**Caged flying toy with remote: product brief**

**Who and why**
- Children from about eight years, and parents who want a toy that can fly in a living room.
- A small four-rotor craft inside a ball-shaped cage, flown from a gamepad-style remote. It bumps into walls, rolls, and flies on.

**Flight**
- Flying mass 36 g with battery; single 3.7 V lithium cell.
- Eight minutes of flight per charge.
- Must climb and do full flips.
- Radio reach 30 m.
- Coloured light visible from every side.

**Size**
- Craft fits a 150 mm cube.
- Remote within 130 × 95 × 55 mm, sticks included.

**Knocks and handling**
- Survives a fall of 850 mm, table height, onto a hard floor.
- Withstands a 10 N finger push on the body and a 15 N push on the battery.
- Cage keeps the rotors off walls, furniture and a light touch.
- If a rotor is blocked, all rotors stop within 0.2 s.
- Battery comes out by hand for charging on a separate USB lead, and cannot be fitted the wrong way round.

**Remote**
- Two thumb sticks, ten push functions (including trims and stop), on/off switch and lamp.
- Runs on AAA cells (IEC R03: up to 10.5 mm across, 43.3 to 44.5 mm long).
- Cells can be reached only with a tool, and no fastener may come loose from the cover.

**Environment**
- Indoors, dry, room temperature.

**Making it**
- 60,000 sets a year.
- The maker is a plastics toy moulder with a hand assembly line.
- No mould may have more than two moving slides.
- Wires are soldered by hand.

## Design

## What 36 g and eight minutes ask for

A fall from 850 mm brings 0.036 × 9.81 × 0.85 = 0.30 J into the craft. Eight minutes from a 300 mAh cell allows a mean current of 0.3 / (8/60) = 2.25 A. Flips need thrust well above weight. So every gram in the cage costs flight time, and the cage has to bend to absorb a fall.

## A ball fixed to the craft

A ball that turns freely on gimbal rings would keep the craft level while it rolls. The rings need radial room, and the propeller tips already sweep to 59.6 mm. Growing the ball from 134 mm to the 150 mm limit takes its cage from about 9.5 g to 9.5 × (75/67)² = 11.9 g, before any ring or pivot. The light leads would also have to cross the pivots. Separate hoops round the rotors leave the top open when the craft rolls over.

I fix the ball to the craft with six arms. It measures 134 mm across its ring and 109 mm from hoop to crown.

## Splitting the cage at the light ring

Split through its poles, the cage would cut the light ring and the arms' joints. Split at the equator, each half opens along one axis, and all windows can be formed without slides. Their walls have 0.6° of draft.

The ribs are natural PP, 0.95 mm thick and about 1 mm wide, so they flex and let light through. The two halves form a closed channel, 1.8 mm wide and 3.8 mm high. It holds two LED strips, each spanning 172°. The joint also traps the frame: four eyes sit round screw posts, and two feet fill the channel and take knocks on the ring.

The bottom hoop leaves an 85.6 mm opening for the hand, the battery and assembly.

## One frame carries four motors

Motors mounted on the cage would tilt whenever a rib bent. One black PA6 frame therefore carries the motors, the board and the cage. Its motor arms are 3.9 mm deep and taper from 3.8 to 2.8 mm wide. I estimate 24 N in an upright fall and about 30 MPa in these arms, against 45 MPa for the material; both are still to be tested.

Each motor is pressed between five ribs set at 5.91 mm for its 6 mm can. A green PP cap snaps over two barbs. PP suits its loops, which bend by 3.5 %.

## Thrust from direct drive

The bought motors are 6 × 15 mm coreless units with sintered bushes. Each drives a 40 mm PA6 propeller directly, without a reducer. Full throttle gives about 18 g of lift per rotor at 36,000 rpm and 0.7 mN·m. Four give 72 g, or 1.85 times the estimated 39 g craft.

Hover needs 39/4 = 9.75 g per rotor, so the torque is about 0.7 × 9.75/18 = 0.38 mN·m. That is slightly above the rated 0.35. A 7 mm can of the same length would weigh about 1.85 × (7/6)² = 2.5 g, adding 2.7 g over four motors, so I keep the smaller one.

The hub's 0.75 mm bore grips the 0.8 mm shaft over 2 mm. Its core pin is held to −0.04/+0.02 mm, which leaves 0.03 to 0.09 mm of interference.

## Power, wires and a blocked rotor

Full throttle takes 4 × 1.2 A for the motors and 0.2 A for the lights, about 5 A with the electronics. The 25C cell gives 0.3 × 25 = 7.5 A. One blocked motor draws about 4.5 A, so the motors together reach 4.5 + 3 × 1.2 = 8.1 A, above the cell's rating. The controller reads a 10 milliohm shunt and is to cut all motors' current within 0.1 s; the cell's maker has to be asked whether it bears that peak.

Motor leads run up a slot in each cup and along an open groove on the arm. Strip leads lie on the cross arms. All are soldered to the FR4 flight board from above, which suits hand work. The board carries the controller, motion sensor, barometer, radio and motor switches. A 31 mm wire is a quarter wave at 2.4 GHz, so it serves as the antenna.

## A battery that slides out inside the ball

A battery dropped straight down would need a door or strap. Instead the pack slides 35 mm toward the nose, then leaves through the hoop. Its lid runs in rails in the lower body, and a sprung barb holds it home.

Two lugs at the pack's nose meet the rails after 0.05 mm, before the pack's tail closes its 0.1 mm gap to the plug. At 15 N they bear about 15 / (2 × 0.7 × 0.95) = 11 MPa. The same lugs stop a pack that is turned round. Case and lid are black ABS, welded round the cell and the bought BT2.0 socket.

The green ABS canopy is 1.25 mm thick, and 0.95 mm under its sunk panels; the lower body, also green ABS, has a 0.95 mm floor. Four screws from below clamp canopy, board, frame and lower body together.

## The remote is built round its cells

Two AAA cells give 3.0 V when fresh, which leaves a 3.0 V regulator no margin. Three give 4.5 V. End to end they would be 133 mm long, beyond the 130 mm limit, so they lie side by side in a bay 33 mm wide.

One FR4 board carries two bought stick modules, ten push switches, slide switch, lamp and beeper. Four rocker keys work eight switches, and two shoulder keys work the others. Shells, keys, caps, slider and door are black ABS. A door screw with a 2 mm thread turns on a 1.5 mm neck in a 1.8 mm hole, which is to keep it with the door.

## Tools for 60,000 sets

At this volume the plastic pieces are injection moulded. The lower body needs a slide for each skid, the stick cap needs two for its dome and stem, and the battery case needs one side pin. The frame uses a three-plate mould. Cell contacts are stamped from steel strip and then nickel plated, the springs are coiled, and the barometer's foam is die-cut. Motors, cells, connectors, switches, stick modules, light strips and screws are bought.

## Putting it together

Motors and caps go into the frame first, then the board and battery plug. The lower cage follows with its strips, and all leads are laid and soldered. Canopy and lower body are screwed together, the propellers pushed on, and the upper cage closed with four screws from below. The battery goes in last.

In the remote, the rocker keys lie in the front shell under the board. The shoulder keys follow, and the rear shell brings contacts and springs.

Four screws open the ball for a new propeller. A new motor needs soldering.

## Check against the brief

- **Mass 36 g:** missed; the estimate is 39 g. Question to the buyer: may it weigh more, as the closer cage, the grille, the larger cell and the thicker arms below will add to it?
- **Eight minutes:** missed; hover takes about 2.5 A, so 0.3/2.5 × 60 = 7.2 minutes. A 350 mAh cell would add about 1.2 g and need a larger case. Carrying its own weight, it would give 0.35 / (2.5 × 40.2/39) × 60 = 8.1 minutes, which the new cage and grille will use up. The pack must take a still larger cell, to be sized once both are weighed and the hover current is measured with them.
- **Single 3.7 V cell:** met.
- **Climb and flips:** 1.85 times the weight in thrust, and less with the closer cage, grille and larger cell; to be tested, as is motor life with hover above rated torque. The added grams raise the hover torque further, so the 7 mm can has to be weighed up again with them.
- **Reach 30 m:** to be tested.
- **Light all round:** strips cover 344°, with an 8° gap at each cross arm; the spread through the ring is to be tested.
- **Craft size:** met, 134 × 134 × 109 mm.
- **Remote size:** met, about 116 × 82 × 46 mm with a stick tilted.
- **850 mm fall, 10 N and 15 N pushes:** to be tested, the fall with the new cage, as its stiffer ribs load the frame more.
- **Rotors guarded:** the tips stay 3.8 mm inside the cage at rest; contact with walls and furniture is to be tested. Light touch is missed: side windows about 15 mm wide at the rotors' height let a child's fingertip reach the blades, as do the top and bottom openings. The thin ribs also bend aside under a firm grip. A blocked blade pushes with about 0.18 N at its tip (3.7 V / 4,712 rad/s × 4.5 A / 20 mm). The upper cage needs closer, stiffer ribs, and the frame a fixed grille below the rotors, which also guards a hand at the battery. Their gaps have to be worked out for a child's finger and tested; they cost mass and lift.
- **Rolls and flies on:** not shown. The crown is flat, so the craft can come to rest upside down, where its rotors press it to the floor. A way to right it has to be worked out.
- **Stop within 0.2 s:** not shown. The current is to be cut within 0.1 s, but the motors' switches can't brake, so the rotors coast. Their run-down has to be worked out and tested, and a brake added if it takes over 0.1 s.
- **Battery by hand, one way round:** the way round is met, as the lugs overlap the rails by 0.7 mm a side. The catch lets go at 0.7 N, but the plug's pull has to be measured. The USB lead must still be chosen.
- **Remote's controls and AAA cells:** met; each cell has 10.8 mm across and 50 mm along, which leaves 5.5 to 6.7 mm for its spring. With a stick in a corner of its travel, its dome leaves a narrow gap in the bezel, which a round limit to the travel has to close.
- **Tool-only access:** met; a cross-recess screw and two tongues hold the door.
- **Captive screw:** its thread overlaps the door's hole by only 0.1 mm a side, so its hold is to be tested.
- **Indoors, room temperature:** the motors' heat in their cups and caps has to be measured over a full flight.
- **Two slides at most, hand soldering:** met, as listed above.
- **60,000 a year:** moulding and assembly times have to be worked out.

The craft has no stop button of its own; stopping relies on the remote and the current limit. After 0.5 s without the remote's signal, the controller is therefore to level the craft, let it sink at 1 m/s and stop all motors 2.5 s later. That covers 1 × 2.5 = 2.5 m, about a living room's height, and lands it as hard as a fall of 1² / (2 × 9.81) = 0.05 m. From lower down, the rotors turn on for up to 2.5 s on the floor. An immediate stop at 2 m would end in a fall with about 30 × √(2/0.85) = 46 MPa in the arms, above the material's 45. The stop key and the current limit do stop it at once, so the arms have to be thickened for that fall. The delay and the descent have to be tested before release, as a brief dropout could end a flight.

Open points, not yet in the model that follows:
- Finger-proof rotors: they hold up release.
- More battery capacity: holds it up too, as the brief asks for eight minutes.
- Thicker motor arms, and a way to right the craft.
- The round limit to the sticks' travel.
- The landing on a lost signal, and the USB lead.

design.py (build123d, millimetres) builds the pieces and their assembly, and ends with product, the parts list, where each made piece names the folder of its shop programs. Its other words: bodies: what moves as one, the first standing still; joins: how the copies of a body hold; joints: a tree, each at 0 in the pose drawn; holds_by: the pair that keeps a setting, or hand, or load; flexible: thin and springy; stops: copies that meet at the end of a range; followers: pushed along until they touch; springs: their two ends; cables: drawn only; order: each copy with the way it comes from, and how far; show: about six seconds of the product at work; beside: lies by the product; yearly: how many are made in a year; spec: the ratings, loads, sizes and flows of such a product; turn: leaves its place by turning; drives: what moves each axis; balances: it walks, flies, swims or balances; tolerances: datums, sizes and fits that matter, by piece. Part 1 of 3:

FILE: design.py
"""Toy quadcopter in a ball cage, with its gamepad remote."""
import functools
import math

from build123d import *


# The craft's origin is the centre of the ring; its nose points to -y, its left side to +x.
DRAFT, SHUT_OFF = 1, 4
CRUSH, CRUSH_W, SOCKET_PLAY = 0.045, 0.7, 0.15  # a push fit is a loose socket with narrow ribs, each crushed by so much
LOW = (Align.CENTER, Align.CENTER, Align.MIN)
HIGH = (Align.CENTER, Align.CENTER, Align.MAX)
DIAGONALS = (-45, -135, 135, 45)  # front left, front right, rear right, rear left

# Cage
BALL_R, RIB_T, WEB_DRAFT = 65, 0.95, 0.6
RING_OUT, RING_IN, RING_H, RING_WALL, RING_EDGE = 67, 63.6, 2.7, 0.8, 0.9
CHANNEL_IN, CHANNEL_OUT, CHANNEL_H = RING_IN + RING_WALL, RING_OUT - RING_WALL, RING_H - RING_WALL
FOOT_H = 9.5  # the ribs thicken from here down to the ring
HOOP_IN, HOOP_OUT, HOOP_Z = 42.8, 44.4, 48.4
CROWN_Z, WINDOW_R = 60.55, 0.6
# A rib, seen from above, is an arc: start, middle, end, width. These fill an eighth of the ball and are mirrored.
SIDE_RIBS = [((65.8, 6.5), (56.6, 15), (44.2, 18.3), 1), ((48.3, 45.4), (46.2, 21.8), (33.2, 9.8), 1), ((58.8, 30.8), (57.4, 23), (56.2, 15.3), 0.9)]
CROSS_BARS = [((60.6, -11.8), (62.2, 0), (60.6, 11.8), 1.1), ((49.2, 34.3), (42.6, 42.6), (34.3, 49.2), 1.1)]
BAR_EDGES = [(0, 14.8, 17, 16), (45, 21.3, 23.4, 20)]  # each cross bar: direction, height of its lower edge, height and radius of its upper edge
CROWN_RIBS = [((49.7, 17.6), (41.3, 0), (33, -10.1), 1.1)]
CROWN_BARS = [((23, -14), (23.6, 0), (23, 14), 1.2), ((33.6, 9.8), (18.2, 18.2), (9.8, 33.6), 1.2)]
EYE_R, EYE_D, EYE_H = 63.4, 4, 3.8
LUG_D, POST_D = 4.4, 2.5
TAB_ANGLES, TAB_SPAN, TAB_T, TAB_H = (17, 73), 4, 0.75, 1.3  # they set the halves to each other
STRIP_W, STRIP_T, STRIP_SPAN = 2.7, 0.7, 172
STRIP_FEED, FEED_W, FEED_H = 5.4, 1.2, 0.7  # where a strip's leads pass the ring's inner wall, beside the cross arm

# Thread-forming screws, 1.2 mm in the craft and 2 mm in the remote
SMALL_D, SMALL_PILOT, SMALL_CLEAR, SMALL_HEAD = 1.2, 0.95, 1.5, 2.3
BIG_D, BIG_PILOT, BIG_CLEAR = 2, 1.6, 2.4
RING_SCREW, BODY_SCREW, REMOTE_SCREW, DOOR_SCREW = 4, 7, 8, 8
NECK_D, NECK_L, NECK_HOLE = 1.5, 2, 1.8  # the door's screw is captive: its thread is wider than the hole that its neck turns in

# Rotor unit: 615 coreless motor
MOTOR_XY = 28
MOTOR_R = MOTOR_XY * math.sqrt(2)
MOTOR_D, MOTOR_L, MOTOR_TOP, SHAFT_D, SHAFT_OUT = 6, 15, 4.1, 0.8, 5.5
MOTOR_SEAT = MOTOR_TOP - MOTOR_L
CUP_D, CUP_BOTTOM = 7.7, -12.9
CUP_BORE, CUP_GRIP, CUP_DRAFT, CUP_VENT = 6.1, 2.9, 0.55, 4.4
CRUSH_D, CRUSH_ANGLES = MOTOR_D - 2 * CRUSH, (0, 70, 140, 220, 290)  # ribs in the cup that the can is pressed into
PAD_W, PAD_Y, BARB_W, BARB_OUT, BARB_Z = 4.2, 4, 2, 0.45, -3
CAP_D, CAP_WALL, CAP_Z, CAP_HOLE, LOOP_W, LOOP_GAP, LATCH_PLAY = 8, 0.85, 0.3, 2.8, 4.4, 0.1, 0.25
HUB_D, HUB_Z, HUB_H = 3.3, 5.6, 5.1
HUB_BORE, HUB_GRIP = 0.75, 2  # the usual push fit for a 0.8 mm shaft, behind a loose lead; the shaft bottoms in it
HUB_DEPTH, HUB_BAND = MOTOR_TOP + SHAFT_OUT - HUB_Z, [-0.04, 0.02]  # the bore's depth, and the limits that its core pin is held to
PROP_R, BLADE_Z, BLADE_T, BLADE_EDGE = 20, 2.5, 0.7, 0.45
BLADE_PITCH = [(0.6, 32), (4, 29), (8, 23), (12, 18), (16, 15), (20.5, 13)]  # radius, blade angle
BLADE_CHORD = [(1, 1.1), (4, 1.7), (8, 2.4), (13, 2.85), (18.4, 2.6)]  # radius, half the chord seen from above
BLADE_ANGLES = (43, -47, -42, -43)

# Frame
FRAME_TOP, SEAM_Z, TRAY_T = 0.1, -3.1, 0.8
TRAY_TOP = SEAM_Z + TRAY_T
ARM_W, ARM_BOTTOM, ARM_ROOT_W, ARM_TAPER_END = 2.8, -3.8, 3.8, 31
ROOT_W, ROOT_R, WEB_Y, SILL_X = 4.6, (14.2, 19.6), (10.2, 14.6), 10.1  # collars on the arms' roots, and the webs and sills that tie them to the posts
KEEL_X, TIE_X, FRONT_TIE_Y, REAR_TIE_Z = 8.5, 3.6, (-17.2, -9.2), (-3.35, -2.8)  # keels under the tray's sides, and ties between the posts; the rear one rises over the battery's catch
LEAD_SLOT, LEAD_WELL, LEAD_FLOOR = 1.3, 4.1, -0.8  # the leads' way up the cup and along the arm
CORING_R, CORING_W, CORING_DEPTH = (17, 21, 29), 1.2, 1.7  # a groove under each arm's thick end
STAY_W, STAY_BOTTOM = 2, -2.2
CROSS_W, CROSS_LOW, CROSS_HIGH, CROSS_KNEE, CROSS_ROOT_W = 2.4, -1.2, 1.4, 58, 4
CROSS_GROOVE, CROSS_FLOOR, CROSS_EXIT, EXIT_ANGLE = 1, 0.7, 53.5, 30  # an open groove for the light strips' leads, which leave it sideways near the ring
TIP_IN, TIP_W, TIP_LOW, TIP_TOP = 63, 3.8, 2.9, 6.3
TIP_OUT = CHANNEL_OUT - 0.15  # ends inside the ring's outer wall, so that the upper cage can pass it
FOOT_IN, FOOT_LOW, EAR_L = CHANNEL_IN + 0.15, 0.1 - CHANNEL_H, 1.4  # the tip's foot fills the ring's channel, and its ears lie under the channel's roof
BODY_SCREWS = [(x, y) for y in (-12, 12) for x in (-6, 6)]
BODY_PEGS, PEG_D = [(6.5, -19.2), (-9, 16.4)], 1.4
BOARD_POST_D = 3

# Flight board
BOARD_Z, BOARD_T = -0.9, 0.8
BOARD_TOP, UNDER_BOARD = BOARD_Z + BOARD_T, BOARD_Z - 0.1
BOARD_HALF = [(8.4, -16), (10.9, -10.5), (10.9, 10.5), (8.4, 17.5), (5.2, 21.4)]
MOTOR_PADS = [(9.5, 8.6), (7.8, 9.3)]  # plus and switched side, in each quarter; all leads stand in plated holes, and are soldered from above
STRIP_PADS = [(9.6, 1.4), (9.6, 0), (9.6, -1.4)]  # plus, data and ground, on each side
SUPPLY_Y = 15.8
ANTENNA_PAD = (0, -14.6)
BAROMETER, BAROMETER_BODY = (-7.6, 4.6), (2, 2.5, 0.95)
FOAM_W, FOAM_T, FOAM_R = 4, 2, 0.5
SWITCH_AT, SWITCH_BODY, SWITCH_TRAVEL, SWITCH_LEVER = (0, 19.5), (6.7, 2.7, 1.4), 1.5, (1.3, 2.5, 0.8)

# Canopy and lower body
WALL, PANEL_DEPTH, CANOPY_EDGE = 0.95, 0.3, 1.8
BODY_HALF = [(11.6, -23.2), (13, -13), (13, 13), (11, 23)]
CANOPY_SIDE = [(-23.2, SEAM_Z), (-23, -0.8), (-15.8, 5.6), (0, 9.3), (13, 8.6), (22.8, 0.6), (23, SEAM_Z)]  # y, z; the roof is an arc
CANOPY_FRONT = [(13, SEAM_Z), (12.8, 2.4), (6.6, 9.6)]  # x, z
CANOPY_CHEEKS = [((6.8, -15.8, 5.6), (10.4, -23, -0.8), (12.9, -13, 1.4)), ((5.4, 13, 8.6), (12.9, 10, 2.6), (10.6, 22.8, 0.6))]
HOOD_PANEL = [(4.8, -14.2), (6.6, -7), (5.8, 2), (3.4, 7.4)]
NOSE_PANEL = [(8.4, -21.6), (4.6, -16.8)]
SCOOPS = [[(8, -14.6), (10.6, -19), (12, -12), (12, -8), (8.8, -8)], [(8.6, -5.6), (12, -5.6), (12, 4.6), (8, 2.6)], [(8, 5.6), (11.8, 7.6), (11.8, 12), (9.6, 18), (7.2, 12.6)]]
BOSS_D, BOSS_PILOT_DEPTH = 2.8, 4
BELLY_Z = -4.9
FLOOR_TOP = BELLY_Z + WALL
HEAD_SEAT = FLOOR_TOP + 0.25  # sinks the screws' heads clear of the battery
SKID_X, SKID_LEAN, SKID_T = 11.4, 1, 1.2
SKID_OUTLINE = [(-22, SEAM_Z), (-21.8, -5), (-20.2, -6.2), (-17.2, -13.6), (-17.8, -15.3), (-15.2, -15.3), (-14, -14.4), (8.6, -13.6), (17.6, -10), (19, SEAM_Z)]  # y, z
SKID_WINDOW = [(-13.6, BELLY_Z), (-17, -7), (-15.4, -13.3), (8.2, -12.5), (16, -9.4), (16.6, BELLY_Z)]
RAILS, RAIL_PLAY = [(-17.5, -3, 3, 1), (0, 14, 1.5, 0.4)], 0.1  # each rail of the battery: its ends, and the length and drop of its flared mouth
CATCH_Y, CATCH_X, CATCH_H, CATCH_LEAD, CATCH_PLAY = 15.1, (-2.7, 0.3), 0.9, 25, 0.2  # the barb: its square face, sides, height, lead-in, and its play in the lid
CATCH_ROOT, CATCH_W, CATCH_SLIT = 3.5, 5.4, 1  # its tongue in the floor, which lets go at 0.7 N and 1.1 % of strain
TRIGGER_X, TRIGGER_END, TRIGGER_T, TRIGGER_Z = (-6.6, -0.7), 20.8, 1.4, -13.3  # the blade behind the battery that a fingertip presses up

# Battery pack
PACK_W, PACK_FRONT, PACK_REAR, PACK_BOTTOM, PACK_TOP, PACK_WALL = 20.8, -21.4, 16.8, -13.7, BELLY_Z - 0.1, 1.05
LID_W, LID_Z, PACK_FLOOR, PACK_DRAFT = 22.4, PACK_TOP - PACK_WALL, PACK_BOTTOM + PACK_WALL, 0.6
PACK_VENT_D, PACK_VENT_Z = 1.6, -8
KEY_LUG_PLAY = 0.05  # the lugs meet the rails' mouths before the pack's tail meets the plug
KEY_LUG_Y, KEY_LUG_H = (-20.2, RAILS[0][0] - KEY_LUG_PLAY), 2.4  # lugs at the nose: the pack's stop when it is home, and they don't enter the rails if it is turned round
GRIP_Y, GRIP_W, GRIP_H = (-18, -15.5, -13, -10.5), 14, 0.5  # ribs under the nose for the thumb
CELL_SIZE, CELL_END_PLAY = (18, 31.5, 6), 0.35  # its room takes a cell 0.5 wider, and one swollen by a tenth
CELL_FRONT = PACK_FRONT + PACK_WALL + CELL_END_PLAY
BULKHEAD_Y = CELL_FRONT + CELL_SIZE[1] + CELL_END_PLAY

# Battery connector BT2.0: two 1 mm pins in a shroud, and a nose with two cut corners that enters it one way only; the housings' sizes are rounded
POLE_X, POLE_Z, POLE_PITCH, PIN_D, PIN_L = 5, -7.7, 2.8, 1, 2.5
HOUSING_W, HOUSING_H, HOUSING_PLAY = 6.2, 3.2, 0.1
NOSE_W, NOSE_H, NOSE_L, NOSE_KEY = 5, 2.2, 3.9, 0.6
SOCKET_L, PLUG_L, SHROUD_L, COLLAR_W, COLLAR_L = 2.7, 4.8, 2.8, 7.2, 1.2
SOCKET_Y, PLUG_Y = PACK_REAR - PACK_WALL - 0.05, PACK_REAR + 0.1
POLES = [POLE_X + POLE_PITCH / 2, POLE_X - POLE_PITCH / 2]  # plus and minus
SUPPLY_PADS = [(x, SUPPLY_Y) for x in POLES]
TRAY_WINDOW = [(TIE_X, FRONT_TIE_Y[1]), (8.2, -4.4), (8.2, 4.4), (TIE_X, 9), (TIE_X, 16)]
TAIL_WINDOW = (TRIGGER_X[0] - 0.7, POLES[0] + 0.7)  # room in the tray for the catch and the plug's leads

# Remote: its face looks along +z, its top edge along +y, and the shells part at z = 0
PAD_TOP, PAD_FLAT, PAD_THROAT, PAD_THROAT_R = 40, 25, 11, 23
PAD_ARCS = [(28, 64), (75, 37), (24, 49), (14, 82)]  # radius, angle: shoulder, side, grip and tip
PAD_WALL, PAD_DRAFT, FRONT_H, FRONT_EDGE = 1.6, 1.5, 11, 5
REAR_H, REAR_EDGE = 21.3, 9
FACE_IN, WELL_THROAT = FRONT_H - PAD_WALL, FRONT_H - 0.1
STICK_X, STICK_Y, PIVOT_Z, STICK_TILT = 31.2, 11.3, 3, 25
PANEL_W, PANEL_H, PANEL_GROOVE = 99.4, 37, (0.8, 0.4)
BEZEL_D, BEZEL_H, DOME_R, DOME_WALL, DOME_SWEEP = 29, 1.3, 12.8, 1.2, 80
STEM_D, THUMB_D, THUMB_T, THUMB_TOP, THUMB_DISH = 5.6, 20, 2.6, 20.2, 0.6
LEVER_D, LEVER_FLAT, LEVER_TOP, STICK_BODY = 3, 2.2, 12.5, (13, 13, 10)
LAMP_AT, LAMP_D = (0, 18.7), 3
KEY_X, KEY_Y, KEY_W, KEY_H, KEY_PROUD = (-34.8, -19.4, 19.4, 34.8), -11.4, 13, 3.4, 0.7
KEY_SPAN, KEY_FLANGE, KEY_PLAY = 7.6, 0.9, 0.3
TACT_W, TACT_BODY, TACT_H, TACT_TRAVEL = 6, 3.5, 9.5, 0.25
ANGLED_H, ANGLED_BRACKET, PLUNGER_D, PLUNGER_Z = 5, 3, 3.5, 4  # angled tact switch 6 x 6 x 5, as PTS645 V39
SLIDER_Y, SLIDER_W, SLIDER_H, SLIDER_TRAVEL = -12.8, 7.4, 4.2, 2
SLIDER_FLANGE_W, SLIDER_FLANGE_Z = 13.4, FACE_IN - 0.9
SLIDE_BODY, SLIDE_LEVER = (8.6, 3.7, 3.6), (1.5, 9.5)
SHOULDER_ANGLE, SHOULDER_W, SHOULDER_H, SHOULDER_PROUD = 63, 19, 7, 1.5
SHOULDER_BASE, SHOULDER_FLANGE = 22.8, 1.2
SHOULDER_R = PAD_ARCS[0][0]
PCB_TOP, PCB_T = -3, 1.6
PCB_Z = PCB_TOP - PCB_T
UNDER_PCB, PCB_POSTS = 3, [(-15.6, -5), (15.6, -5)]  # room for the switches' legs, which stand out 1.9; posts that back the keys, clear of all legs
PCB_HALF = [(8, -15.4), (14, -17.4), (48, -17.4), (48, 18), (42.4, 27.2), (27.4, 34.8), (22, 34.8), (20.6, 28.8)]
PCB_SCREWS = [(-12, 24), (12, 24), (-44, -3), (44, -3)]
SHELL_SCREWS, SHELL_MEET = [(-17, 32), (17, 32), (-42, -26), (42, -26)], -5.5
PAD_RIB_T, PAD_RIB_H, PAD_RIBS = 1.2, 1.8, [(10, 45), (70, 5), (55, -50)]  # ribs facing these points set the shells to each other
PAD_BOSS_D, WELL_D, PAD_PILOT_DEPTH = 4.4, 4.4, 5
REMOTE_ANTENNA_PAD = (7.75, 18.8)
BEEPER_AT, BEEPER_VENTS = (0, -3.6), [(x, 30) for x in (-5, 0, 5)]
AAA_D, AAA_L, AAA_PITCH = 10.3, 44.3, 10.8  # IEC R03; the bay takes 10.5 across and 43.3 to 44.5 long
BAY_Y, BAY_WALL, BAY_X, BAY_POCKET = 9.3, 1.4, 25.6, 1.3
BAY_FLOOR = PCB_Z - UNDER_PCB - BAY_WALL
BAY_W = 3 * AAA_PITCH + 0.6
CELL_ROWS = [(BAY_Y + AAA_PITCH, 1), (BAY_Y, -1), (BAY_Y - AAA_PITCH, 1)]  # each cell's y, and the end of the bay that its plus points to
RIB_H, STOP_W, MINUS_STOP = 2.2, 2, 4.4  # stops for the cells' ends, which spare the springs in a fall
SIGN_X, SIGN_L, SIGN_W, SIGN_DEPTH = 17, 5, 1, 0.3  # plus and minus signs in the bay's floor
AAA_Z = BAY_FLOOR - AAA_D / 2 - 0.1
DOOR_T, DOOR_X, DOOR_W, DOOR_SCREW_X, DOOR_EAR_W = 1.5, BAY_X + 3.9, BAY_W + 2, BAY_X + 8.4, 10
DOOR_IN, DOOR_SEAT = DOOR_T - REAR_H, 1.8 - REAR_H
DOOR_CUP_D, DOOR_CUP_TOP = WELL_D + 2.2, DOOR_SEAT + DOOR_T
TONGUE_Y, TONGUE_W = (-9, 9), 6
CONTACT_T, CONTACT_W, CONTACT_H, CONTACT_GAP, CONTACT_BARB = 0.3, 8, 8.4, 0.2, 0.2
DIMPLE_D, DIMPLE_H = 2.8, 0.6  # it lies 0.4 behind the pocket's lips, where only a cell's pip reaches it
DIMPLE_Y = BAY_FLOOR - CONTACT_GAP - AAA_Z
SPRING_D, SPRING_WIRE, SPRING_COILS, SPRING_FREE = 5.2, 0.45, 3, 8.6  # 2.5 N on the shortest cell, 4 N on the longest
PLUS_X = BAY_X - CONTACT_T - DIMPLE_H
SPRING_L = BAY_X - CONTACT_T + PLUS_X - AAA_L
TAG_W, TAG_L = 2.4, 2.6
CELL_PADS = [(17, 20), (-17, -1.5)]  # plus and minus on the remote's board
REMOTE_AT, REMOTE_TURN = (-72, -114), 36


def tan(angle):
    return math.tan(math.radians(angle))


def polar(radius, angle):
    return radius * math.cos(math.radians(angle)), radius * math.sin(math.radians(angle))


def both_sides(half):
    """The corners of an outline that is symmetric about its second axis, from those of its right half."""
    return [*half, *((-a, b) for a, b in reversed(half))]


def outline(corners, radius=0.0, inset=0.0):
    """A sketch through the corners, drawn in by inset and then rounded."""
    area = sum(a[0] * b[1] - a[1] * b[0] for a, b in zip(corners, [*corners[1:], corners[0]]))
    with BuildSketch() as sketch:
        Polygon(*(corners if area > 0 else corners[::-1]), align=None)
        if inset:
            offset(amount=-inset, kind=Kind.INTERSECTION)
        if radius:
            fillet(sketch.vertices(), radius)
    return sketch.sketch


def block(x0, x1, y0, y1, z0, z1):
    return Solid.make_box(abs(x1 - x0), abs(y1 - y0), abs(z1 - z0), Plane((min(x0, x1), min(y0, y1), min(z0, z1))))


def pin(d, z0, z1, draft=DRAFT):
    """A round post or hole that is d across at z0 and narrows toward z1."""
    plane, h = Plane((0, 0, z0), x_dir=(1, 0, 0), z_dir=(0, 0, 1 if z1 > z0 else -1)), abs(z1 - z0)
    return Solid.make_cone(d / 2, d / 2 - h * tan(draft), h, plane) if draft else Solid.make_cylinder(d / 2, h, plane)


def prism(sketch, z0, z1, draft=0.0):
    """The sketch drawn from z0 to z1, narrowing by the draft."""
    with BuildPart() as solid:
        extrude(sketch, amount=abs(z1 - z0), taper=draft)
        if solid.part.center().Z * (z1 - z0) < 0:
            mirror(about=Plane.XY, mode=Mode.REPLACE)
    return Pos(0, 0, z0) * solid.part


def oblong(width, depth, radius=0.0, at=(0, 0)):
    x, y = at
    return outline([(x - width / 2, y - depth / 2), (x + width / 2, y - depth / 2), (x + width / 2, y + depth / 2), (x - width / 2, y + depth / 2)], radius)


def across(plane, corners, half, radius=0.0):
    """A profile in the plane, drawn by half to each side of it."""
    with BuildPart() as solid:
        extrude(plane * outline(corners, radius), amount=half, both=True)
    return solid.part


# ---------------------------------------------------------------- cage

def rib_plan(start, middle, end, width):
    """One rib in the ring's plane; it is drawn wider by the draft that it loses on its way up to the ball."""
    arc, sides = Edge.make_three_point_arc(start, middle, end), []
    for way in (1, -1):
        heights = [math.sqrt(max((BALL_R - RIB_T / 2) ** 2 - (arc @ t).length ** 2, 0)) for t in (0, 0.5, 1)]
        sides.append([arc @ t + (arc % t).cross(Vector(0, 0, way)) * (width / 2 + h * tan(WEB_DRAFT)) for t, h in zip((0, 0.5, 1), heights)])
    with BuildSketch() as sketch:
        with BuildLine():
            ThreePointArc(*sides[0])
            ThreePointArc(*sides[1])
            Line(sides[0][0], sides[1][0])
            Line(sides[0][2], sides[1][2])
        make_face()
    return sketch.sketch


def cage_windows(ribs, bars, opening=0.0):
    """The windows between the ribs, seen from above, with rounded corners."""
    strips = [rib_plan(*rib) for rib in ribs]
    strips += [strip.mirror(Plane.XZ) for strip in strips] + [rib_plan(*bar) for bar in bars]
    with BuildSketch() as web:
        Circle(BALL_R + 0.3)
        if opening:
            Circle(opening, mode=Mode.SUBTRACT)
        for strip in strips:
            with PolarLocations(0, 4):
                add(strip, mode=Mode.SUBTRACT)
    windows = []
    for face in web.faces():
        sides = [edge for edge in face.outer_wire().order_edges() if edge.length > 1.6]
        corners = [(before @ 1 + side @ 0) / 2 for before, side in zip(sides[-1:] + sides, sides)]
        window = Face(Wire([Edge.make_three_point_arc(a, side @ 0.5, b) for side, a, b in zip(sides, corners, corners[1:] + corners)]))
        windows.append(window.fillet_2d(WINDOW_R, [v for v in window.vertices() if Vector(v).length < BALL_R - 1]))
    return windows


def window_core(window):
    """The window drawn up from the ring through the ball, widening by the draft."""
    sides, grow = list(window.outer_wire().order_edges()), BALL_R * tan(WEB_DRAFT)
    if sum((side @ 0).cross(side @ 0.5).Z + (side @ 0.5).cross(side @ 1).Z for side in sides) < 0:
        grow = -grow
    out = lambda side, t: (side % t).cross(Vector(0, 0, 1))
    mitres = [(out(a, 1) + out(b, 0)) / (1 + out(a, 1).dot(out(b, 0))) for a, b in zip(sides[-1:] + sides, sides)]
    levels = []
    for z, by in ((RING_H, 0), (RING_H + BALL_R, grow)):
        corners = [side @ 0 + mitre * by + Vector(0, 0, z) for side, mitre in zip(sides, mitres)]
        middles = [side @ 0.5 + out(side, 0.5) * by + Vector(0, 0, z) for side in sides]
        levels.append(Wire([Edge.make_three_point_arc(*arc) for arc in zip(corners, middles, corners[1:] + corners)]))
    return Solid.make_loft(levels, ruled=True)


def ball_room():
    """What the ribs enclose."""
    inner = BALL_R - RIB_T
    foot = math.degrees(math.asin(FOOT_H / inner))
    with BuildPart() as room:
        with BuildSketch(Plane.XZ):
            with BuildLine():
                Polyline((0, inner), (0, 0), (RING_IN, 0), polar(inner, foot))
                CenterArc((0, 0), inner, foot, 90 - foot)
            make_face()
        revolve()
    return room.part


def cage_half(windows):
    """Web, ring channel and the four lugs that hold the arms' eyes."""
    with BuildPart() as half:
        add(Solid.make_sphere(BALL_R, angle1=0), rotation=(0, 0, 3))
        add(ball_room(), rotation=(0, 0, 3), mode=Mode.SUBTRACT)
        add([window_core(window) for window in windows], mode=Mode.SUBTRACT)
        for angle, low, high, radius in BAR_EDGES:
            arch = next(window for window in windows if window.is_inside(polar(math.sqrt(BALL_R ** 2 - low ** 2), angle)))
            with PolarLocations(0, 4):
                add(Pos(*polar(-0.8, angle)) * window_core(arch) & pin(2 * BALL_R, FOOT_H + 1, low, 0), mode=Mode.SUBTRACT)
            with PolarLocations(0, 4, angle):
                add(Solid.make_cylinder(radius, 8, Plane((BALL_R - 7, 0, high + radius), z_dir=(1, 0, 0))) & block(0, BALL_R + 1, -11, 11, 0, high + 6), mode=Mode.SUBTRACT)
        with BuildSketch(Plane.XZ) as section:
            Polygon((RING_IN + 0.4, 0), (RING_OUT, 0), (RING_OUT - RING_H * tan(DRAFT), RING_H), (RING_IN + 0.4, RING_H), align=None)
            fillet(section.vertices().group_by(Axis.Y)[-1].sort_by(Axis.X)[-1], RING_EDGE)
        revolve()
        with BuildSketch(Plane.XZ):
            Polygon((CHANNEL_IN, 0), (CHANNEL_OUT, 0), (CHANNEL_OUT - 0.05, CHANNEL_H), (CHANNEL_IN + 0.05, CHANNEL_H), align=None)
        revolve(mode=Mode.SUBTRACT)
        with PolarLocations(EYE_R, 4, 45):
            add(pin(LUG_D, CHANNEL_H, RING_H, 0))
            add(pin(EYE_D + 0.3, 0, CHANNEL_H, 0), mode=Mode.SUBTRACT)
    return half.part


def make_upper_cage():
    with BuildPart() as cage:
        add(cage_half(cage_windows(SIDE_RIBS + CROWN_RIBS, CROSS_BARS + CROWN_BARS)))
        split(bisect_by=Plane.XY.offset(CROWN_Z), keep=Keep.BOTTOM)  # lands for the gates
        with PolarLocations(EYE_R, 4, 45):
            add(pin(POST_D, CHANNEL_H, -CHANNEL_H, 0.5))  # passes through the eye
            add(pin(SMALL_PILOT, -CHANNEL_H, CHANNEL_H, 0), mode=Mode.SUBTRACT)
        with PolarLocations(0, 2):
            add(prism(oblong(CHANNEL_OUT - TIP_IN + 1, TIP_W + 0.5, 0.5, ((CHANNEL_OUT + TIP_IN - 1) / 2, 0)), 0, RING_H), mode=Mode.SUBTRACT)
            add(block(TIP_IN - 1, CHANNEL_IN + 0.3, STRIP_FEED - FEED_W / 2, STRIP_FEED + FEED_W / 2, 0, FEED_H), mode=Mode.SUBTRACT)
    return cage.part


def make_lower_cage():
    """Drawn dome upward, as it is moulded."""
    with BuildPart() as cage:
        add(cage_half(cage_windows(SIDE_RIBS, CROSS_BARS, HOOP_OUT)))
        add(pin(2 * HOOP_IN, BALL_R, RING_H, 0), mode=Mode.SUBTRACT)
        split(bisect_by=Plane.XY.offset(HOOP_Z), keep=Keep.BOTTOM)
        with PolarLocations(EYE_R, 4, 45):
            add(pin(SMALL_CLEAR, 0, RING_H, 0), mode=Mode.SUBTRACT)
        tab = outline([(CHANNEL_IN - 0.2, CHANNEL_H + 0.2), (CHANNEL_IN - 0.2, 0), (CHANNEL_IN + 0.1, 0), (CHANNEL_IN + 0.2, -TAB_H),
                       (CHANNEL_IN + TAB_T + 0.05, -TAB_H), (CHANNEL_IN + TAB_T + 0.15, CHANNEL_H + 0.2)])
        for angle in (quarter + a for quarter in range(0, 360, 90) for a in TAB_ANGLES):
            revolve(Plane.XZ.rotated((0, 0, angle - TAB_SPAN / 2)) * tab, revolution_arc=TAB_SPAN)
    return cage.part


def make_light_strip():
    with BuildPart() as strip:
        revolve(Plane.XZ * oblong(STRIP_T, STRIP_W, at=(CHANNEL_OUT - 0.05 - STRIP_T / 2, 0)), revolution_arc=STRIP_SPAN)
    return strip.part


# ---------------------------------------------------------------- frame

def body_plan(inset=0.0):
    return outline(both_sides(BODY_HALF), max(CANOPY_EDGE - inset, 0.3), inset)


def flanks(width, parting=FRAME_TOP):
    """A bar along x that is widest at the parting, to give an arm its draft."""
    lean = 8 * tan(DRAFT)
    return across(Plane.YZ, both_sides([(width / 2 - lean, parting - 8), (width / 2, parting), (width / 2 - lean, parting + 8)]), RING_OUT)


def lead_way():
    """Slot up the cup's side, and a shallow groove along the arm that rises to the board's upper face."""
    well = MOTOR_R - LEAD_WELL
    way = [(ROOT_R[0] - 1, FRAME_TOP), (ROOT_R[0] - 1, BOARD_TOP - 0.1), (ROOT_R[0] + 2, BOARD_TOP - 0.1), (ARM_TAPER_END - 10, LEAD_FLOOR), (well - 1.2, LEAD_FLOOR), (well, LEAD_FLOOR - 1.2),
           (well + 0.15, CUP_BOTTOM), (MOTOR_R, CUP_BOTTOM), (MOTOR_R, FRAME_TOP)]
    return across(Plane.XZ, way, 1) & across(Plane.YZ, both_sides([(LEAD_SLOT / 2 - 0.05, CUP_BOTTOM), (LEAD_SLOT / 2 + 0.1, FRAME_TOP)]), RING_OUT)


def arm_coring():
    start, knee, end = CORING_R
    side = [(start, ARM_BOTTOM), (start + 0.3, ARM_BOTTOM + CORING_DEPTH), (knee, ARM_BOTTOM + CORING_DEPTH), (end, ARM_BOTTOM)]
    return across(Plane.XZ, side, 1) & flanks(CORING_W, ARM_BOTTOM)


def motor_bore():
    """The cup's bore, with crush ribs that hold the can straight along its length."""
    crest, straight = CRUSH_D / 2, MOTOR_SEAT + CUP_GRIP
    side = [(crest, MOTOR_SEAT), (CUP_D / 2, MOTOR_SEAT), (CUP_D / 2, FRAME_TOP), (crest + (FRAME_TOP - straight) * tan(CUP_DRAFT), FRAME_TOP), (crest, straight)]
    rib = across(Plane.XZ, side, 1) & across(Plane.YZ, both_sides([(CRUSH_W / 2 + 0.15, MOTOR_SEAT), (CRUSH_W / 2, FRAME_TOP)]), CUP_D)
    with BuildPart() as bore:
        add(pin(CUP_BORE, MOTOR_SEAT, FRAME_TOP, -CUP_DRAFT))
        add([Rot(0, 0, angle) * rib for angle in CRUSH_ANGLES], mode=Mode.SUBTRACT)
        add(pin(CUP_BORE + 0.5, FRAME_TOP, FRAME_TOP - 0.7, 30))
        add(pin(CUP_VENT, MOTOR_SEAT, CUP_BOTTOM + TRAY_T, 3))
    return Pos(MOTOR_R, 0) * bore.part


def motor_arm():
    """Along +x: channel arm, motor cup, and the stay that ends in an eye at the ring."""
    with BuildPart() as arm:
        with Locations((MOTOR_R, 0)):
            add(pin(CUP_D, FRAME_TOP, CUP_BOTTOM, 0.6))
        fillet(arm.edges().group_by(Axis.Z)[0], 0.6)
        add(prism(oblong(4, ARM_W, 0.5, (MOTOR_R - LEAD_WELL + 1.2, 0)), FRAME_TOP, CUP_BOTTOM, 0.6))
        plan = [(ARM_ROOT_W / 2, ROOT_R[0]), (ARM_ROOT_W / 2, ROOT_R[1]), (ARM_W / 2, ARM_TAPER_END), (ARM_W / 2, MOTOR_R - LEAD_WELL)]
        add(prism(outline([(x, y) for y, x in both_sides(plan)]), FRAME_TOP, ARM_BOTTOM, DRAFT))
        stay = [(MOTOR_R, ARM_BOTTOM), (MOTOR_R + 12, STAY_BOTTOM), (EYE_R - 7, STAY_BOTTOM), (EYE_R - 3.4, -1.2), (EYE_R, -1.2),
                (EYE_R, 1.1), (EYE_R - 4, 1.1), (EYE_R - 7.5, FRAME_TOP), (MOTOR_R, FRAME_TOP)]
        add(across(Plane.XZ, stay, 2) & flanks(STAY_W))
        with Locations((EYE_R, 0)):
            add([pin(EYE_D, FRAME_TOP, EYE_H / 2), pin(EYE_D, FRAME_TOP, -EYE_H / 2)])
            add([pin(POST_D + 0.1, FRAME_TOP, z, -2) for z in (EYE_H / 2, -EYE_H / 2)], mode=Mode.SUBTRACT)
        with Locations((MOTOR_R, 0)):
            add(prism(oblong(PAD_W, 2 * PAD_Y), FRAME_TOP, BARB_Z + 0.3, DRAFT))
            barb = [(PAD_Y + BARB_OUT, BARB_Z), (PAD_Y + BARB_OUT, BARB_Z + 0.5), (PAD_Y - 0.1, BARB_Z + 2.1)]
            add(across(Plane.YZ, both_sides(barb), BARB_W / 2))
        add([motor_bore(), lead_way()], mode=Mode.SUBTRACT)
    return arm.part


def cross_groove():
    """Open from above, so that a strip's leads are laid in."""
    bend = Pos(CROSS_EXIT, 0) * Rot(0, 0, EXIT_ANGLE)
    return [block(SILL_X, CROSS_EXIT + 0.1, -CROSS_GROOVE / 2, CROSS_GROOVE / 2, CROSS_FLOOR, CROSS_HIGH), bend * block(-0.2, 4, -CROSS_GROOVE / 2, CROSS_GROOVE / 2, CROSS_FLOOR, CROSS_HIGH)]


def cross_arm():
    """Along +x: it rises at its end through the ring's top. The foot below its tip takes a knock on the ring, and is shut in between the cage's halves."""
    ear = TIP_W / 2 + EAR_L
    with BuildPart() as arm:
        bar = [(SILL_X, CROSS_LOW), (CROSS_KNEE + 0.5, CROSS_LOW), (TIP_IN + 0.6, TIP_LOW - 1.2), (FOOT_IN + 0.1, 0.3), (FOOT_IN + 0.1, TIP_TOP - 0.6), (TIP_IN + 0.6, TIP_TOP - 0.6),
               (CROSS_KNEE - 0.5, CROSS_HIGH), (SILL_X, CROSS_HIGH)]
        add(across(Plane.XZ, bar, 2) & flanks(CROSS_W))
        add(prism(oblong(TIP_OUT - TIP_IN, TIP_W, 0, ((TIP_IN + TIP_OUT) / 2, 0)), TIP_LOW, TIP_TOP, DRAFT))
        foot = [(ear, FOOT_LOW), (ear, -FOOT_LOW), (TIP_W / 2, -FOOT_LOW), (TIP_W / 2, TIP_LOW)]
        section = [(FOOT_IN + 0.3, FOOT_LOW), (TIP_OUT - 0.3, FOOT_LOW), (TIP_OUT, FOOT_LOW + 0.5), (TIP_OUT, TIP_LOW), (FOOT_IN, TIP_LOW), (FOOT_IN, FOOT_LOW + 0.5)]
        add(across(Plane.YZ, both_sides(foot), RING_OUT) & across(Plane.XZ, section, ear))
        add(prism(oblong(BODY_HALF[1][0] - SILL_X, CROSS_ROOT_W, at=((BODY_HALF[1][0] + SILL_X) / 2, 0)), SEAM_Z, CROSS_HIGH, DRAFT))
        add(cross_groove(), mode=Mode.SUBTRACT)
    return arm.part


def tray_plan():
    return body_plan(WALL + PANEL_DEPTH + 0.25)


def tray_ribs():
    """One side of the tray: a collar round each arm where it passes the canopy, a web from it to the post, and sill and keel along the edge."""
    side = BODY_HALF[1][0]
    with BuildPart() as ribs:
        add([block(TIE_X, side, *WEB_Y, SEAM_Z, UNDER_BOARD), block(SILL_X, side, 0, WEB_Y[0], SEAM_Z, UNDER_BOARD), block(KEEL_X, side, 0, WEB_Y[1], ARM_BOTTOM, TRAY_TOP)])
        add(prism(tray_plan(), ARM_BOTTOM, UNDER_BOARD), mode=Mode.INTERSECT)
        add(Rot(0, 0, 45) * block(*ROOT_R, -ROOT_W / 2, ROOT_W / 2, ARM_BOTTOM, FRAME_TOP) & block(KEEL_X, side, 0, ROOT_R[1], ARM_BOTTOM, FRAME_TOP))
        add(Rot(0, 0, 45) * lead_way(), mode=Mode.SUBTRACT)
        mirror(about=Plane.XZ)
    return ribs.part


def make_frame():
    plug_top = POLE_Z + HOUSING_H / 2
    with BuildPart() as frame:
        add(prism(tray_plan(), SEAM_Z, TRAY_TOP))
        add([prism(outline(both_sides(TRAY_WINDOW), 0.4), SEAM_Z, TRAY_TOP), block(*TAIL_WINDOW, WEB_Y[1], BODY_HALF[-1][1], SEAM_Z, TRAY_TOP)], mode=Mode.SUBTRACT)
        with PolarLocations(0, 2):
            add([tray_ribs(), cross_arm()])
        # the front tie lies low, under the board's parts, and runs on round the screws to the keels
        add([block(-TIE_X, TIE_X, *FRONT_TIE_Y, ARM_BOTTOM, TRAY_TOP), block(-KEEL_X - 1.5, KEEL_X + 1.5, FRONT_TIE_Y[0], -WEB_Y[1] + 0.1, ARM_BOTTOM, TRAY_TOP)])
        add(across(Plane.YZ, [*zip(WEB_Y, REAR_TIE_Z), (WEB_Y[1], UNDER_BOARD), (WEB_Y[0], UNDER_BOARD)], TIE_X))
        with PolarLocations(0, 4, 45):
            add(motor_arm())
            add(arm_coring(), mode=Mode.SUBTRACT)
        add(prism(outline(both_sides(BOARD_HALF), inset=-0.25), UNDER_BOARD, CROSS_HIGH + 1), mode=Mode.SUBTRACT)
        with Locations(*BODY_SCREWS):
            add(pin(BOARD_POST_D + 0.2, TRAY_TOP, BOARD_Z, 3))
            add(pin(SMALL_CLEAR, SEAM_Z, BOARD_Z, 0), mode=Mode.SUBTRACT)
        with Locations(*BODY_PEGS):
            add(pin(PEG_D + 0.15, SEAM_Z, TRAY_TOP, 0), mode=Mode.SUBTRACT)
        add(block(TAIL_WINDOW[1], POLE_X + HOUSING_W / 2 - 0.1, PLUG_Y + 0.6, PLUG_Y + PLUG_L - 0.6, plug_top + 0.05, SEAM_Z))  # keeps the plug in its pocket
    return frame.part


# ---------------------------------------------------------------- rotor unit

def make_motor_can():
    """615 coreless motor; its top face is z = 0."""
    with BuildPart() as can:
        Cylinder(MOTOR_D / 2, MOTOR_L, align=HIGH)
        fillet(can.edges().group_by(Axis.Z)[-1], 0.4)
        chamfer(can.edges().group_by(Axis.Z)[0], 0.2)
        Cylinder(1, 0.4, align=LOW)
        add(pin(SHAFT_D + 0.04, 0.4, 2 - MOTOR_L, 0), mode=Mode.SUBTRACT)
        add(pin(5.3, -2, 2 - MOTOR_L, 0), mode=Mode.SUBTRACT)
        add(pin(3.8, -2, 4 - MOTOR_L, 0))  # the magnet, inside the winding
        add(pin(SHAFT_D + 0.04, 0.4, 1 - MOTOR_L, 0), mode=Mode.SUBTRACT)
    return can.part


def make_motor_armature():
    """Shaft with the cup winding, which turns between magnet and can."""
    with BuildPart() as armature:
        add(pin(5, 2.2 - MOTOR_L, -2.6, 0))
        add(pin(4.2, 3.6 - MOTOR_L, -2.6, 0), mode=Mode.SUBTRACT)
        add(pin(SHAFT_D, 1.05 - MOTOR_L, SHAFT_OUT, 0))
        chamfer(armature.edges().group_by(Axis.Z)[-1], 0.1)
    return armature.part


def make_motor_cap():
    """Sleeve that grips the motor's top, with a loop on each side for the cup's barbs; in PP, as the loops bend by 3.5 %."""
    top, loop_in, bar = MOTOR_TOP + CAP_WALL, PAD_Y + LOOP_GAP, BARB_Z - LATCH_PLAY
    with BuildPart() as cap:
        add(pin(CAP_D, CAP_Z, top, 0.8))
        chamfer(cap.edges().group_by(Axis.Z)[-1], 0.5)
        loop = [(loop_in, bar - CAP_WALL), (loop_in + CAP_WALL - 0.04, bar - CAP_WALL), (loop_in + CAP_WALL, CAP_Z), (loop_in + CAP_WALL - 0.1, 1.4), (3, 2.8), (3, CAP_Z), (loop_in, CAP_Z)]
        with PolarLocations(0, 2):
            add(across(Plane.YZ, loop, LOOP_W / 2) - block(-BARB_W / 2 - 0.15, BARB_W / 2 + 0.15, 0, CAP_D, bar, top))
        add([pin(MOTOR_D + 0.3, CAP_Z, MOTOR_TOP - 2.5, 8.4), pin(CRUSH_D, CAP_Z, MOTOR_TOP, 0), pin(CAP_HOLE, MOTOR_TOP, top, 0)], mode=Mode.SUBTRACT)
    return cap.part


def blade_sheet(hand, drop=0.0):
    """The twisted, cambered sheet that a blade along +x is cut from; hand 1 turns anticlockwise. With drop: all below its middle."""
    sections = []
    for radius, angle in BLADE_PITCH:
        lower, upper = ([(radius, y, BLADE_Z + hand * y * tan(angle) + z) for y, z in ((-3.4, edge), (0, middle), (3.4, edge))]
                        for edge, middle in ((-BLADE_EDGE / 2, 0), (BLADE_EDGE / 2, BLADE_T)))
        if drop:
            upper = [(x, y, (z + top[2]) / 2) for (x, y, z), top in zip(lower, upper)]
            lower = [(x, y, z - drop) for x, y, z in upper]
        sections.append(Wire([Edge.make_three_point_arc(*lower), Edge.make_line(lower[2], upper[2]), Edge.make_three_point_arc(*upper[::-1]), Edge.make_line(upper[0], lower[0])]))
    return Solid.make_loft(sections)


def blade_plan():
    with BuildSketch() as plan:
        with BuildLine():
            lead = Spline(*BLADE_CHORD)
            trail = Spline(*[(r, -half) for r, half in BLADE_CHORD])
            Spline(lead @ 1, (PROP_R, 0), trail @ 1, tangents=(lead % 1, -(trail % 1)))
            Line(lead @ 0, trail @ 0)
        make_face()
    return plan.sketch


def propeller(hand):
    with BuildPart() as prop:
        add([pin(HUB_D, BLADE_Z, 0, 1.5), pin(HUB_D, BLADE_Z, HUB_H, 1.5)])
        fillet(prop.edges().group_by(Axis.Z)[-1], 0.6)
        with PolarLocations(0, 2):
            add(blade_sheet(hand) & prism(blade_plan(), -1, HUB_H + 1))
        add([pin(HUB_BORE, 0, HUB_DEPTH, 0), pin(SHAFT_D + 0.02, 0, HUB_DEPTH - HUB_GRIP, 0), pin(HUB_BORE + 0.5, 0, 0.3, 40)], mode=Mode.SUBTRACT)
    return prop.part


def make_propeller_cw():
    return propeller(-1)


def make_propeller_ccw():
    return propeller(1)


# ---------------------------------------------------------------- body

@functools.cache
def canopy_skin(depth=0.0):
    """The faceted pod with rounded edges, drawn in by depth; it runs on below the seam."""
    side, low, inset = CANOPY_SIDE, SEAM_Z - 4, CANOPY_EDGE
    with BuildSketch() as profile:
        with BuildLine():
            Polyline(side[4], side[5], (side[6][0] + 0.4, low), (side[0][0] - 0.5, low), side[1], side[2])
            ThreePointArc(*side[2:5])
        make_face()
        offset(amount=-inset, kind=Kind.INTERSECTION)
    with BuildPart() as skin:
        extrude(Plane.YZ * profile.sketch, amount=20, both=True)
        extrude(Plane.XZ * outline(both_sides([(CANOPY_FRONT[0][0] + 0.16, low), *CANOPY_FRONT[1:], (0.5, 18)]), inset=inset), amount=30, both=True, mode=Mode.INTERSECT)
        (ax, ay), (bx, by), (cx, cy), (dx, dy) = BODY_HALF
        corners = [((ax, ay, SEAM_Z), (bx, by, SEAM_Z), (bx - 0.2, by, 2)), ((cx, cy, SEAM_Z), (dx, dy, SEAM_Z), (cx - 0.2, cy, 2))]
        for a, b, c in (map(Vector, facet) for facet in CANOPY_CHEEKS + corners):
            normal = (b - a).cross(c - a).normalized()
            for way in (1, -1):
                at = a - normal * inset
                split(bisect_by=Plane((way * at.X, at.Y, at.Z), z_dir=(way * normal.X, normal.Y, normal.Z)), keep=Keep.BOTTOM)
        offset(amount=CANOPY_EDGE - depth, kind=Kind.ARC)
    return skin.part


def canopy_notches():
    """Where the six arms and the switch pass the rim."""
    notches = [Rot(0, 0, a) * across(Plane.YZ, both_sides([(ROOT_W / 2 + 0.4, SEAM_Z), (ROOT_W / 2 + 0.2, FRAME_TOP + 0.2)]), 24) for a in DIAGONALS[:2]]
    notches.append(across(Plane.YZ, both_sides([(CROSS_ROOT_W / 2 + 0.38, SEAM_Z), (CROSS_ROOT_W / 2 + 0.12, CROSS_HIGH + 0.2)]), 15))
    half = SWITCH_BODY[0] / 2 + 0.3
    notches.append(Pos(SWITCH_AT[0], 22) * across(Plane.XZ, both_sides([(half + 0.3, SEAM_Z), (half, BOARD_TOP + SWITCH_BODY[2] + 0.3)]), 4))
    notches.append(block(-half, half, SWITCH_AT[1] + SWITCH_BODY[1] / 2, 26, BOARD_TOP, 2.6))  # blunts the edge over the switch
    return notches


def make_canopy():
    with BuildPart() as canopy:
        add(canopy_skin())
        split(bisect_by=Plane.XY.offset(SEAM_Z))
        panels = [outline(both_sides(HOOD_PANEL), 3), outline(both_sides(NOSE_PANEL), 0.7)] + [outline([(way * x, y) for x, y in scoop], 0.7) for scoop in SCOOPS for way in (1, -1)]
        add([prism(panel, -1, 12) - canopy_skin(PANEL_DEPTH) for panel in panels], mode=Mode.SUBTRACT)
        add(canopy_skin(PANEL_DEPTH + WALL), mode=Mode.SUBTRACT)
        add([Pos(x, y) * pin(BOSS_D, BOARD_TOP, 12, -DRAFT) & canopy_skin(PANEL_DEPTH + WALL / 2) for x, y in BODY_SCREWS])
        with Locations(*BODY_SCREWS):
            add(pin(SMALL_PILOT, BOARD_TOP, BOARD_TOP + BOSS_PILOT_DEPTH, 0), mode=Mode.SUBTRACT)
        add(canopy_notches(), mode=Mode.SUBTRACT)
    return canopy.part


def skid_plane(way):
    """The inner face of a skid, leaning outward; its x is the craft's y."""
    return Plane((way * SKID_X, 0, SEAM_Z), x_dir=(0, 1, 0), z_dir=(math.cos(math.radians(SKID_LEAN)), 0, way * math.sin(math.radians(SKID_LEAN))))


def rail_top(front, rear, mouth, drop):
    """The upper edge of a rail's lip in y and z, from its flared mouth on."""
    z = LID_Z - RAIL_PLAY
    return [(front, z - drop), (front + mouth, z), (rear, z)]


def rail_bar(corners, x0, x1):
    """A profile in y and z, drawn from x0 to x1 on both sides of the battery."""
    return [Pos(way * (x0 + x1) / 2, 0) * across(Plane.YZ, corners, (x1 - x0) / 2) for way in (1, -1)]


def rail_windows():
    """Openings over the rails' lips, through which their upper faces are moulded."""
    edge, low = PACK_W / 2 + RAIL_PLAY, min(rail_top(*rail)[0][1] for rail in RAILS)
    between = across(Plane.XZ, both_sides([(edge, low), (edge - (SEAM_Z - low) * tan(SHUT_OFF), SEAM_Z)]), 30)
    return [bar - between for rail in RAILS for bar in rail_bar([*rail_top(*rail), (rail[1], SEAM_Z), (rail[0], SEAM_Z)], edge - 1, LID_W / 2 + 0.15)]


def arm_notches():
    """Where the motor arms' collars pass the lower body's rim."""
    return [Rot(0, 0, a) * across(Plane.YZ, both_sides([(ROOT_W / 2 + 0.2, FLOOR_TOP), (ROOT_W / 2 + 0.3, SEAM_Z)]), 24) & prism(body_plan(), SEAM_Z, FLOOR_TOP) - prism(body_plan(WALL + 0.4), SEAM_Z, FLOOR_TOP)
            for a in DIAGONALS[:2]]


def plug_seat():
    """The plug's pocket, open toward the battery; its wider end takes the plug's collar."""
    body, collar, low = HOUSING_W / 2 + HOUSING_PLAY, COLLAR_W / 2 + HOUSING_PLAY, POLE_Z - HOUSING_H / 2 - HOUSING_PLAY
    step, end = PLUG_Y + PLUG_L - COLLAR_L - 0.05, PLUG_Y + PLUG_L + 0.05
    pocket = prism(outline(both_sides([(body, PLUG_Y - 1), (body, step), (collar, step), (collar, end)])), low, SEAM_Z, -PACK_DRAFT)
    return Pos(POLE_X, 0) * (pocket & across(Plane.YZ, [(PLUG_Y, low), (end + 1, low), (end + 1, SEAM_Z), (PLUG_Y - 0.5, SEAM_Z)], COLLAR_W))


def catch_barb():
    """The barb's corners in y and z: a lead-in toward the nose, and a square face that holds the battery home."""
    tip = BELLY_Z - CATCH_H
    return [(CATCH_Y - 0.4 - CATCH_H / tan(CATCH_LEAD), BELLY_Z), (CATCH_Y - 0.4, tip), (CATCH_Y, tip), (CATCH_Y, BELLY_Z)]


def catch_tongue():
    """The tongue runs aft between the screws, and steps aside past the plug. A pull on the battery bends it further into the lid."""
    half, (left, right), knee = CATCH_W / 2, TRIGGER_X, PLUG_Y - CATCH_SLIT
    return [(half, CATCH_ROOT), (half, knee), (right, knee), (right, TRIGGER_END), (left, TRIGGER_END), (left, WEB_Y[1] + 0.8), (-half - 0.7, WEB_Y[1] + 0.3), (-half, WEB_Y[1] - 1), (-half, CATCH_ROOT)]

def make_lower_body():
    low = POLE_Z - HOUSING_H / 2 - HOUSING_PLAY - WALL
    with BuildPart() as body:
        for way in (1, -1):
            legs = outline([(y, z - SEAM_Z) for y, z in SKID_OUTLINE]) - outline([(y, z - SEAM_Z + 0.2) if z == BELLY_Z else (y, z - SEAM_Z) for y, z in SKID_WINDOW], 0.6)
            extrude(skid_plane(way) * legs, amount=way * SKID_T)
        outer = SKID_X + SKID_T + 0.4  # the skids' tops are bevelled into the rim
        add(across(Plane.XZ, both_sides([(SKID_X + 0.2, SEAM_Z), (outer, BELLY_Z - 1), (outer, -20)]), 30), mode=Mode.INTERSECT)
        add(prism(body_plan(), SEAM_Z, BELLY_Z, 6))
        add([prism(body_plan(WALL + 0.2), SEAM_Z, FLOOR_TOP), *arm_notches()], mode=Mode.SUBTRACT)
        for rail in RAILS:
            add(rail_bar([*((y, z - WALL) for y, z in rail_top(*rail)), (rail[1], BELLY_Z), (rail[0], BELLY_Z)], PACK_W / 2 + RAIL_PLAY, SKID_X + WALL))
        lip = LID_Z - RAIL_PLAY - WALL  # the rails' outer wall runs on past the floor's bridge between them
        add(rail_bar([(RAILS[0][1], lip), (RAILS[1][0], lip), (RAILS[1][0], BELLY_Z), (RAILS[0][1], BELLY_Z)], LID_W / 2 + 0.15, SKID_X + WALL))
        add(rail_windows(), mode=Mode.SUBTRACT)
        with Locations(*BODY_SCREWS):
            add(pin(SMALL_HEAD + 2.2, FLOOR_TOP, SEAM_Z, 0))
            add([pin(SMALL_HEAD + 0.4, BELLY_Z, HEAD_SEAT, 0), pin(SMALL_CLEAR, BELLY_Z, SEAM_Z, 0)], mode=Mode.SUBTRACT)
        with Locations(*BODY_PEGS):
            add([pin(PEG_D, FLOOR_TOP, TRAY_TOP - 0.3, 0), pin(PEG_D, TRAY_TOP - 0.3, TRAY_TOP, 35)])
        # the catch: a tongue in the floor with a barb that falls into the battery's lid, and the blade that lifts it
        slit = prism(outline(catch_tongue(), inset=-CATCH_SLIT) - outline(catch_tongue()), BELLY_Z, FLOOR_TOP)
        add(slit & block(-LID_W, LID_W, CATCH_ROOT, TRIGGER_END + CATCH_SLIT, BELLY_Z, FLOOR_TOP), mode=Mode.SUBTRACT)
        add(Pos(sum(CATCH_X) / 2, 0) * across(Plane.YZ, catch_barb(), (CATCH_X[1] - CATCH_X[0]) / 2))
        add(prism(oblong(TRIGGER_X[1] - TRIGGER_X[0], TRIGGER_T, at=(sum(TRIGGER_X) / 2, TRIGGER_END - TRIGGER_T / 2)), BELLY_Z, TRIGGER_Z, PACK_DRAFT))
        fillet(body.edges().filter_by_position(Axis.Z, TRIGGER_Z - 0.01, TRIGGER_Z + 0.01).filter_by_position(Axis.Y, PLUG_Y, TRIGGER_END), 0.25)
        # the plug's pocket
        add(prism(oblong(COLLAR_W + 2 * (WALL + HOUSING_PLAY), PLUG_L + WALL + 0.05, at=(POLE_X, PLUG_Y + (PLUG_L + WALL + 0.05) / 2)), BELLY_Z, low, PACK_DRAFT))
        add(plug_seat(), mode=Mode.SUBTRACT)
    return body.part


def make_flight_board():
    with BuildPart() as board:
        extrude(outline(both_sides(BOARD_HALF), 1), amount=BOARD_T)
        with Locations(*BODY_SCREWS):
            add(pin(SMALL_CLEAR, 0, BOARD_T, 0), mode=Mode.SUBTRACT)
    return board.part


def make_barometer():
    with BuildPart() as barometer:
        Box(*BAROMETER_BODY, align=LOW)
    return barometer.part


def make_barometer_pad():
    """Open-cell foam that keeps light and the rotors' wash from the barometer."""
    with BuildPart() as pad:
        extrude(oblong(FOAM_W, FOAM_W, FOAM_R), amount=FOAM_T)
    return pad.part


def make_power_switch():
    width, depth, height = SWITCH_BODY
    with BuildPart() as switch:
        Box(width, depth, height, align=LOW)
        add(block(-(SWITCH_LEVER[0] + SWITCH_TRAVEL) / 2, (SWITCH_LEVER[0] + SWITCH_TRAVEL) / 2, -0.7, depth / 2, 0.25, height - 0.25), mode=Mode.SUBTRACT)
    return switch.part


def make_power_lever():
    width, length, height = SWITCH_LEVER
    with BuildPart() as lever:
        add(block(-width / 2, width / 2, -0.65, SWITCH_BODY[1] / 2 + length, (SWITCH_BODY[2] - height) / 2, (SWITCH_BODY[2] + height) / 2))
    return lever.part


# ---------------------------------------------------------------- battery pack

def pack_plan(inset=0.0, width=PACK_W):
    return oblong(width - 2 * inset, PACK_REAR - PACK_FRONT - 2 * inset, max(1.2 - inset, 0.3), (0, (PACK_FRONT + PACK_REAR) / 2))


def socket_notch():
    half = NOSE_W / 2 + 0.05
    return block(POLE_X - half, POLE_X + half, SOCKET_Y - 1, PACK_REAR + 1, POLE_Z - NOSE_H / 2 - 0.05, LID_Z)


def make_battery_case():
    """A bulkhead parts the cell from the socket, and takes the push of the plug; the rear wall takes its pull."""
    wall, cheek, seat = BULKHEAD_Y + PACK_WALL, POLE_X - HOUSING_W / 2 - HOUSING_PLAY, POLE_Z - HOUSING_H / 2 - 0.05
    with BuildPart() as case:
        add(prism(pack_plan(), LID_Z, PACK_BOTTOM, PACK_DRAFT))
        fillet(case.edges().group_by(Axis.Z)[0], 0.7)
        add(prism(pack_plan(PACK_WALL), LID_Z, PACK_FLOOR, PACK_DRAFT), mode=Mode.SUBTRACT)
        # bulkhead, cheek and seat
        add(prism(oblong(PACK_W - PACK_WALL, PACK_WALL, at=(0, wall - PACK_WALL / 2)), LID_Z, PACK_FLOOR, -PACK_DRAFT))
        add(prism(oblong(PACK_WALL, SOCKET_L + PACK_WALL, at=(cheek - PACK_WALL / 2, SOCKET_Y - SOCKET_L / 2)), LID_Z, PACK_FLOOR, -PACK_DRAFT))
        add(prism(oblong(PACK_WALL, SOCKET_L + PACK_WALL, at=(POLE_X, SOCKET_Y - SOCKET_L / 2)), seat, PACK_FLOOR, -PACK_DRAFT))
        add([socket_notch(), *(block(x - PIN_D / 2, x + PIN_D / 2, BULKHEAD_Y - 0.2, wall + 0.2, POLE_Z - PIN_D / 2, LID_Z) for x in POLES)], mode=Mode.SUBTRACT)
        add(rail_bar([(KEY_LUG_Y[0], LID_Z), (KEY_LUG_Y[0], LID_Z - KEY_LUG_H), (KEY_LUG_Y[1], LID_Z - KEY_LUG_H), (KEY_LUG_Y[1], LID_Z)], PACK_W / 2 - 0.2, LID_W / 2))
        with Locations(*[(0, y) for y in GRIP_Y]):
            add(prism(oblong(GRIP_W, 1.1), PACK_BOTTOM, PACK_BOTTOM - GRIP_H, 25))
        with Locations(Plane.XZ.offset(-PACK_FRONT)):
            with Locations((0, PACK_VENT_Z)):
                Cylinder(PACK_VENT_D / 2, 3, mode=Mode.SUBTRACT)
    return case.part
